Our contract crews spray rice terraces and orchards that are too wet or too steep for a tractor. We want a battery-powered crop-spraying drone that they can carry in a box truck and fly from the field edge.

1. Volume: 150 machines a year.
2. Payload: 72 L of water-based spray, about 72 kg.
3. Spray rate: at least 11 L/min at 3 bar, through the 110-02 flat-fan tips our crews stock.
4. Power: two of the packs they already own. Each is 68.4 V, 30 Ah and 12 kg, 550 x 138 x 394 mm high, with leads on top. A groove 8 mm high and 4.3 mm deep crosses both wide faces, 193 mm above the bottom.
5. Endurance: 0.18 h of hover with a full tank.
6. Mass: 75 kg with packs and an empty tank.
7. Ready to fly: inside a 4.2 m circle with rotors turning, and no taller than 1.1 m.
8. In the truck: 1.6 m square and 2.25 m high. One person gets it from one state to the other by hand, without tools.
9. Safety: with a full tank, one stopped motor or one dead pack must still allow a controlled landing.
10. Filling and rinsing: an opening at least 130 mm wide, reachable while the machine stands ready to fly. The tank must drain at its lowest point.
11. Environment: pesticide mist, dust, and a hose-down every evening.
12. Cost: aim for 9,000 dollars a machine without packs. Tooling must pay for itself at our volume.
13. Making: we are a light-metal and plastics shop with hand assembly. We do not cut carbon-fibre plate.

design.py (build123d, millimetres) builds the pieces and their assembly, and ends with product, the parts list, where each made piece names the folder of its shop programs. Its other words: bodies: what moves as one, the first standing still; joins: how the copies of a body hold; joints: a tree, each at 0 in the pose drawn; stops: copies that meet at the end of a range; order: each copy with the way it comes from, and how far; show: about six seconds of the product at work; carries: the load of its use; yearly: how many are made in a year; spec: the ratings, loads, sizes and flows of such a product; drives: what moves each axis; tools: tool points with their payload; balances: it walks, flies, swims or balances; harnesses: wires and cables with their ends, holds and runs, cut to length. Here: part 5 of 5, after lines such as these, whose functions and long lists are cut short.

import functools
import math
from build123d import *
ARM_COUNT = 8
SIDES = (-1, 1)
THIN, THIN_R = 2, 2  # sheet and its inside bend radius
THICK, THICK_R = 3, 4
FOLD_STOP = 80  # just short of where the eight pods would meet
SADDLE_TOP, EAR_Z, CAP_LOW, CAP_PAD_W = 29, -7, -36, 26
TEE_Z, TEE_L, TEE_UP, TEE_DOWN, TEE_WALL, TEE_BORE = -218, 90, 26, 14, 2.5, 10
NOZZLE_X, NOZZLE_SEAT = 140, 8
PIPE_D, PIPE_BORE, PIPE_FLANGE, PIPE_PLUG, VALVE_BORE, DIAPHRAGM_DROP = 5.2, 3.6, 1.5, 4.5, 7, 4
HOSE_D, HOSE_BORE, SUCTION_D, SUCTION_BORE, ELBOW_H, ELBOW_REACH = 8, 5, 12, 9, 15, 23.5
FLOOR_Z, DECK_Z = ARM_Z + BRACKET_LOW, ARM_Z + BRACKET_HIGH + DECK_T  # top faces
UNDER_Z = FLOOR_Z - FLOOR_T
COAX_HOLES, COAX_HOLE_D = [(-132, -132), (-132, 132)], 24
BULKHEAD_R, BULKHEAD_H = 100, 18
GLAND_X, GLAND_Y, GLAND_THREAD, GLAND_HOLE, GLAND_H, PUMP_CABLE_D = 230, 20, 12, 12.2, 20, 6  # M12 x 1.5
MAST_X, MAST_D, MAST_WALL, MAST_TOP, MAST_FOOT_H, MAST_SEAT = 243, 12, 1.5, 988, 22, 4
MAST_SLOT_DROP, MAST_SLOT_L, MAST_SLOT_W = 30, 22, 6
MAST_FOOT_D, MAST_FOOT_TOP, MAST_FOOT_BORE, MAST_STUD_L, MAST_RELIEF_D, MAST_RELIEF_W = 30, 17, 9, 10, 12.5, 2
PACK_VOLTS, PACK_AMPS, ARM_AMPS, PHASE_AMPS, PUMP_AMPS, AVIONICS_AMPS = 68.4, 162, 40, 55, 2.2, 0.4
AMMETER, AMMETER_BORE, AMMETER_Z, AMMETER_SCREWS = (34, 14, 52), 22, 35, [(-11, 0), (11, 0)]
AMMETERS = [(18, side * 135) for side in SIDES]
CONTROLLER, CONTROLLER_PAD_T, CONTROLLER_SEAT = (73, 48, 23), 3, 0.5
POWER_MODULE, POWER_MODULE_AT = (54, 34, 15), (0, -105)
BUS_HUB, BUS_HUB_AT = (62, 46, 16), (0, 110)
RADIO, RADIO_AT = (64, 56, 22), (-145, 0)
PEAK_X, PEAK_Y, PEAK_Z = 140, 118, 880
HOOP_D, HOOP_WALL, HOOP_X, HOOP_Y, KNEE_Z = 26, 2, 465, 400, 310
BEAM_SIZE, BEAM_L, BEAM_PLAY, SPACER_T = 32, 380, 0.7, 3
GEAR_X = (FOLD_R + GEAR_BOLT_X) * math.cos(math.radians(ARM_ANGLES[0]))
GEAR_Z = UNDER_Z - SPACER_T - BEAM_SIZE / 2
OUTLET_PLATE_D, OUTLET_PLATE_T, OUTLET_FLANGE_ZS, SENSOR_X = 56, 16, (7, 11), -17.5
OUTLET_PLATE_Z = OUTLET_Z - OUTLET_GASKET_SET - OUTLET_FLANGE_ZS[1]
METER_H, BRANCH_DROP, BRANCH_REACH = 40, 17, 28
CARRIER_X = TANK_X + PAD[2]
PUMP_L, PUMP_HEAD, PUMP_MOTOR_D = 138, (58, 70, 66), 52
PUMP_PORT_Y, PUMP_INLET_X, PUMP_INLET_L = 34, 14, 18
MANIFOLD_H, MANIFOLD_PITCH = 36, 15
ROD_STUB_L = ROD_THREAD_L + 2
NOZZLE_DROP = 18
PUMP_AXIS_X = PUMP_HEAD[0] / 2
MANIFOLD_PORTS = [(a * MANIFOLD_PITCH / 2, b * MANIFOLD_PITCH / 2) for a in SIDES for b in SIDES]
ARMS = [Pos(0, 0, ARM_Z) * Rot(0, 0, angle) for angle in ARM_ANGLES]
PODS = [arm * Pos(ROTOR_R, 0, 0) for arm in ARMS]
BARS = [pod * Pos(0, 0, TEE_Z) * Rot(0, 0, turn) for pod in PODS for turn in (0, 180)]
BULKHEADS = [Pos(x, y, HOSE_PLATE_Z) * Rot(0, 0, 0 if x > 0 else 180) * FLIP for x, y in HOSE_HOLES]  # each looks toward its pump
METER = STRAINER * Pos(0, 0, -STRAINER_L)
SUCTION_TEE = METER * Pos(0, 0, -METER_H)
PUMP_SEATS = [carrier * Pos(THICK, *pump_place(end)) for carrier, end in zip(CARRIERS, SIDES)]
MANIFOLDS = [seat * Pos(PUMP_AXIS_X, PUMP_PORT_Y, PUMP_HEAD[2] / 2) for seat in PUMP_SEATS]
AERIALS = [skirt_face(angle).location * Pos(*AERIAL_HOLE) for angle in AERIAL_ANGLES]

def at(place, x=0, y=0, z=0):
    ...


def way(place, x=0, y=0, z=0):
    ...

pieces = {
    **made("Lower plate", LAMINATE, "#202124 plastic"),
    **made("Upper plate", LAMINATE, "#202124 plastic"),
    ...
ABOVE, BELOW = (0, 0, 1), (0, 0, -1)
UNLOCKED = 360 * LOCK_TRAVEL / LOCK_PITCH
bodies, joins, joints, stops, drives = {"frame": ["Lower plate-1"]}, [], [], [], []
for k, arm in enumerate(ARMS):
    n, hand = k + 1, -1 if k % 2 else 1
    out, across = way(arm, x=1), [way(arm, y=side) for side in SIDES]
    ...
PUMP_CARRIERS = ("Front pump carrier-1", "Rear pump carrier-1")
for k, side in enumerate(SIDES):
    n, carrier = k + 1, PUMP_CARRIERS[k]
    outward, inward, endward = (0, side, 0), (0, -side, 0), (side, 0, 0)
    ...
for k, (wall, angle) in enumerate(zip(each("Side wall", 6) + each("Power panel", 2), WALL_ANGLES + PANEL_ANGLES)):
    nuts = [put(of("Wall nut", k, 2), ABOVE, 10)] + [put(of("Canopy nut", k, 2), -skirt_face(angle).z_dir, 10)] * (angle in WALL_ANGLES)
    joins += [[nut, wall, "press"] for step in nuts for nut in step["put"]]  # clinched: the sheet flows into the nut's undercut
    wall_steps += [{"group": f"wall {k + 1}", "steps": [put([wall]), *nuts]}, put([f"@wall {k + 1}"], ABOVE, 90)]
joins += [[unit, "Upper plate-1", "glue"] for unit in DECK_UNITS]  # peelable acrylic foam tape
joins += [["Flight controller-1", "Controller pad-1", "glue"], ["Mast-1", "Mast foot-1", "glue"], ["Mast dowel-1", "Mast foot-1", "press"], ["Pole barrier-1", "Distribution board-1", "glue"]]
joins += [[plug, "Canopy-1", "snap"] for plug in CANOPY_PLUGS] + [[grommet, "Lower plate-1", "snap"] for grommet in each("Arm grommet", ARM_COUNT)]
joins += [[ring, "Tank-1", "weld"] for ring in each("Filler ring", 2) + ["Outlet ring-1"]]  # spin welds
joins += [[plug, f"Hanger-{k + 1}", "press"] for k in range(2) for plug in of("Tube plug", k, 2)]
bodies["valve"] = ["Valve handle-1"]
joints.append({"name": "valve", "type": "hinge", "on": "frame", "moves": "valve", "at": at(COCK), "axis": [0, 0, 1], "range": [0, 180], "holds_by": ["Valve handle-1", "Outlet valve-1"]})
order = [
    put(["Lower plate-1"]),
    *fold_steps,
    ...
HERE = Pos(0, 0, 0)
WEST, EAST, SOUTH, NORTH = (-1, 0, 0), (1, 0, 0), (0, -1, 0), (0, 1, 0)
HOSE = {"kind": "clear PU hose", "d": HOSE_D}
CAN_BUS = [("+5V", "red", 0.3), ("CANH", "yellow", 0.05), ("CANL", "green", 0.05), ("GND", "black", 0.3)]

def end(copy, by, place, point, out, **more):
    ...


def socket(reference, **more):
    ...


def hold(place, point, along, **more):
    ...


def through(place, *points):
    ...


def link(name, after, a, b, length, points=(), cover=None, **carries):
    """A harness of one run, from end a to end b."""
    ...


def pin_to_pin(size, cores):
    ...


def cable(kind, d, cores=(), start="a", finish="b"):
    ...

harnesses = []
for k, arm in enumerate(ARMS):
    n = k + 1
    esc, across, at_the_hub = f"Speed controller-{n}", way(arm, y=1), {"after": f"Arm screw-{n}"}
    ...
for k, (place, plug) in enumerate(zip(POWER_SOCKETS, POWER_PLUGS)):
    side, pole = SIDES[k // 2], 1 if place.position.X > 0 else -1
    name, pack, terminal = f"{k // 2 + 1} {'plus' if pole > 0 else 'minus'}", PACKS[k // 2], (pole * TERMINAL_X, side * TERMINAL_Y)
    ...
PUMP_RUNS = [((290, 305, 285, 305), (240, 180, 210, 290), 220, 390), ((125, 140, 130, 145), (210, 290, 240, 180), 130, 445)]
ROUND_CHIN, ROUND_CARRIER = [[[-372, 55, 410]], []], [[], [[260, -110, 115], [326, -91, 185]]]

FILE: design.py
for k, (side, (to_carrier, to_arms, lead_length, suction)) in enumerate(zip(SIDES, PUMP_RUNS)):
    n, seat, half, carrier = k + 1, PUMP_SEATS[k], Rot(0, 0, 90 - 90 * side), PUMP_CARRIERS[k]
    served = [i + 1 for i, arm in enumerate(ARMS) if side * way(arm, x=1)[0] > 0]
    harnesses.append({
        "name": f"Pump {n}", "after": "Rail bolt-3",
        "ends": {"a": end(f"Pump-{n}", "lead", seat, (PUMP_AXIS_X + 14, 12 - PUMP_L / 2, 22), ABOVE), "b": socket(f"J{8 + n}", fitted_in_place=True),
                 **{f"port{i}": end(f"Manifold-{n}", "fitting", MANIFOLDS[k], (*port, MANIFOLD_H), ABOVE) for i, port in zip(served, MANIFOLD_PORTS)},
                 **{f"arm{i}": end(f"Bulkhead elbow-{i}", "fitting", BULKHEADS[i - 1], (ELBOW_REACH, 0, BULKHEAD_H), EAST, after="Gear bolt-1") for i in served}},
        "holds": {"carrier": hold(half, (CARRIER_X + THICK + 11, -190, 462), (0.1, -1, 1), tie=carrier), "beam": hold(half, (GEAR_X, -65, GEAR_Z - BEAM_SIZE / 2 - 14), (-1, 1, 0), tie=f"Gear beam-{n}"),
                  "gland": hold(half, (GLAND_X, GLAND_Y, UNDER_Z - 3), ABOVE, by=f"Cable gland-{n}")},
        "runs": [*[[f"port{i}", length, *ROUND_CHIN[k], "carrier"] for i, length in zip(served, to_carrier)], ["a", lead_length, "carrier"],
                 {"via": ["carrier", 380, *through(half, (355, -235, 535), (370, -205, 615), (345, -135, 648)), "beam"], "cover": "ties"},
                 *[["beam", length, f"arm{i}"] for i, length in zip(served, to_arms)], ["beam", 136, "gland", 153, "b"]],
        "cables": [{**HOSE, "from": f"port{i}", "to": f"arm{i}"} for i in served] + cable("4x0.5 screened cable", PUMP_CABLE_D, [(f"PUMP{n}", "red", PUMP_AMPS), ("GND", "black", PUMP_AMPS), *CAN_BUS[1:3]])})
    harnesses.append(link(f"Suction {n}", "Rail bolt-3", end("Suction tee-1", "fitting", SUCTION_TEE, (side * BRANCH_REACH, 0, -BRANCH_DROP), (side, 0, 0)),
                          end(f"Pump-{n}", "fitting", seat, (PUMP_INLET_X, PUMP_PORT_Y, -PUMP_HEAD[2] / 2 - PUMP_INLET_L), BELOW), suction, ROUND_CARRIER[k], cables=cable(HOSE["kind"], SUCTION_D)))

UNDER_TANK, DECK = Pos(0, 0, OUTLET_PLATE_Z), Pos(0, 0, DECK_Z + 9)
for name, place, point, z, length in (("Flow meter", METER, (-11, -20, -METER_H / 2), -20, 510), ("Level sensor", UNDER_TANK, (SENSOR_X - 6, 0, -5), -4, 470)):
    harnesses.append(link(name, "Rail bolt-3", end(f"{name}-1", "lead", place, point, WEST), end("Pump-1", "M8 3", PUMP_SEATS[0], (PUMP_AXIS_X, -PUMP_L / 2, z + 4), (0, -1, 0), keyed="by colour"), length,
                          [[-180, 60 + z, 138], [-320, 150 + z, 225]], cables=cable("3x0.25 cable", 4, [("+5V", "brown", 0.02), (name.split()[0].upper(), "black", 0.01), ("GND", "blue", 0.02)])))


def port(unit, size, middle, by, out, **more):
    """A socket in the middle of one side of a unit on the deck."""
    return end(f"{unit}-1", by, DECK, (middle[0] + out[0] * size[0] / 2, middle[1] + out[1] * size[1] / 2, 0), out, row=[out[1], -out[0], 0], **more)


FC, PMU, HUB, LINK = ("Flight controller", CONTROLLER, (0, 0)), ("Power module", POWER_MODULE, POWER_MODULE_AT), ("Bus hub", BUS_HUB, BUS_HUB_AT), ("Radio", RADIO, RADIO_AT)
BOARD_IN, DECK_ON = "Terminal nut-1", "Deck screw-1"


def taped(x, y, along):
    return {"deck": hold(HERE, (x, y, DECK_Z + 1.3), along, by="tape", on="Upper plate-1", after=DECK_ON)}


harnesses += [
    link("Throttles", BOARD_IN, socket("J19"), port(*FC, "JST GH 9", EAST, after=DECK_ON), 85, through(DECK, (72, 0, -10)),
         wires=pin_to_pin("AWG26", [*[(f"PWM{n + 1}", "white", 0.01) for n in range(ARM_COUNT)], ("GND", "grey", 0.1)])),
    link("Power module", BOARD_IN, socket("J23"), port(*PMU, "XT30", WEST, after=DECK_ON), 150, through(DECK, (-64, -30, 0), (-66, -80, 4)), "twisted",
         wires=pin_to_pin("AWG20 silicone", [("GND", "black", AVIONICS_AMPS), ("AVIONICS", "red", AVIONICS_AMPS)])),
    link("Avionics", DECK_ON, port(*PMU, "CLIK-Mate 5", NORTH), port(*FC, "CLIK-Mate 5", SOUTH), 62, wires=pin_to_pin("AWG24", [("+5V", "red", 1.5)] * 2 + [("VOLTS", "white", 0.01)] + [("GND", "black", 1.5)] * 2)),
    link("Bus hub", DECK_ON, port(*FC, "JST GH 4", NORTH), port(*HUB, "JST GH 4", SOUTH), 62, cover="twisted", wires=pin_to_pin("AWG26", CAN_BUS)),
    link("Pump bus", BOARD_IN, socket("J20"), port(*HUB, "JST GH 4", WEST, after=DECK_ON), 95, [*through(DECK, (-62, 30, 0)), "deck", 60], "twisted", holds=taped(-64, 72, NORTH),
         wires=pin_to_pin("AWG26", CAN_BUS)),
    link("Radio", DECK_ON, port(*FC, "JST GH 5", WEST), port(*LINK, "JST GH 5", EAST), 75,
         wires=pin_to_pin("AWG26", [("+5V", "red", 0.8), ("TX", "yellow", 0.01), ("RX", "green", 0.01), ("SBUS", "white", 0.01), ("GND", "black", 0.8)])),
    link("Satellite receiver", DECK_ON, end("Satellite receiver-1", "JST GH 4", HERE, (MAST_X - 26, 0, MAST_TOP), BELOW, row=NORTH, after="Satellite receiver-1"), port(*HUB, "JST GH 4", EAST, fitted_in_place=True), 530,
         [[MAST_X - 5, 0, MAST_TOP - MAST_SLOT_DROP], [MAST_X, 0, PEAK_Z], [MAST_X, 0, DECK_Z - MAST_STUD_L], *through(DECK, (215, 0, -42), (100, 20, -24), (72, 35, 0), (66, 85, 4))], "sleeve",
         cables=cable("4x0.08 screened cable", 3, CAN_BUS)),
]
for k, (side, (x, y)) in enumerate(zip(SIDES, COAX_HOLES)):
    harnesses.append(link(f"Aerial {k + 1}", DECK_ON, end(f"Aerial socket-{k + 1}", "lead", AERIALS[k], (0, 0, -THIN - 11), BELOW), port(*LINK, "SMA", (0, side, 0)), 165,
                          [*through(DECK, (x, y, -10)), "deck", 55], holds=taped(x - 8, y - side * 42, (0, -side, 0)), cables=cable("RG178 coax", 1.8)))
    harnesses.append(link(f"Current sensor {k + 1}", BOARD_IN, end(f"Current sensor-{k + 1}", "lead", Pos(*AMMETERS[k], FLOOR_Z), (0, -side * AMMETER[1] / 2, AMMETER[2] - 3), (0, -side, 0)), socket(f"J{24 + k}"), 100,
                          cables=cable("4x0.08 screened cable", 3, CAN_BUS)))

NUMBERS = range(1, ARM_COUNT + 1)
product = {
    "name": "Eight-rotor crop sprayer, 72 L",
    "yearly": 150,
    "pieces": pieces,
    "bodies": bodies,
    "joins": joins,
    "joints": joints,
    "stops": stops,
    "drives": drives,
    "balances": True,
    "tools": [{"on": "Tank-1", "at": [0, 0, 440], "payload_kg": 72}],  # the rated fill; the tank holds 91 L to the brim
    "carries": [{"on": ["Tank-1"], "newtons": 710}],
    "harnesses": harnesses,
    "order": order,
    "show": [
        {"move": {**{f"rotor {n}": 1440 for n in NUMBERS}, "pump 1": 1440, "pump 2": 1440}, "light": True, "seconds": 3.5, "steady": True},
        {"move": {**{f"blade {n}{letter}": side * (-90 if n % 2 else 90) for n in NUMBERS for letter, side in zip("ab", SIDES)}, **{f"lock {n}": UNLOCKED for n in NUMBERS}}, "seconds": 1},
        {"move": {f"jaw {n}{letter}": 90 for n in NUMBERS for letter in "ab"}, "seconds": 0.4},
        {"move": {f"fold {n}": FOLD_STOP for n in NUMBERS}, "seconds": 1.6},
    ],
    "spec": {
        "grams": 75000,
        "size": [None, None, 970], "volts": PACK_VOLTS, "watts": round(2 * PACK_AMPS * PACK_VOLTS, -2), "run_hours": 0.18,
        "loads": [{"on": "Motor base-1", "newtons": 333, "way": ABOVE}, {"in": "Tank-1", "bar": 0.05}],  # peak thrust; the head of liquid in the vented tank
        # Tank to pumps, hose to drip valve, drip valve to nozzle: 16 nozzles give 12.6 L/min at 3 bar.
        "flows": [{"of": "water", "bar": 0, "in": [0, 0, KNEE_Z], "out": at(SUCTION_TEE, BRANCH_REACH - 6, 0, -BRANCH_DROP), "open": {"valve": 0}, "shut": {"valve": 90}},
                  {"of": "water", "bar": 8, "in": at(PODS[0], 2 - ELBOW_REACH, 0, CAP_LOW + ROD_STUB_L + ELBOW_H), "out": at(BARS[0], z=2 - TEE_DOWN - DIAPHRAGM_DROP), "bore": 3},
                  {"of": "water", "bar": 8, "in": at(BARS[0], (VALVE_BORE + PIPE_D) / 4, 0, -TEE_DOWN), "out": at(BARS[0], NOZZLE_X, 0, -2 * NOZZLE_DROP)}],
    },
}
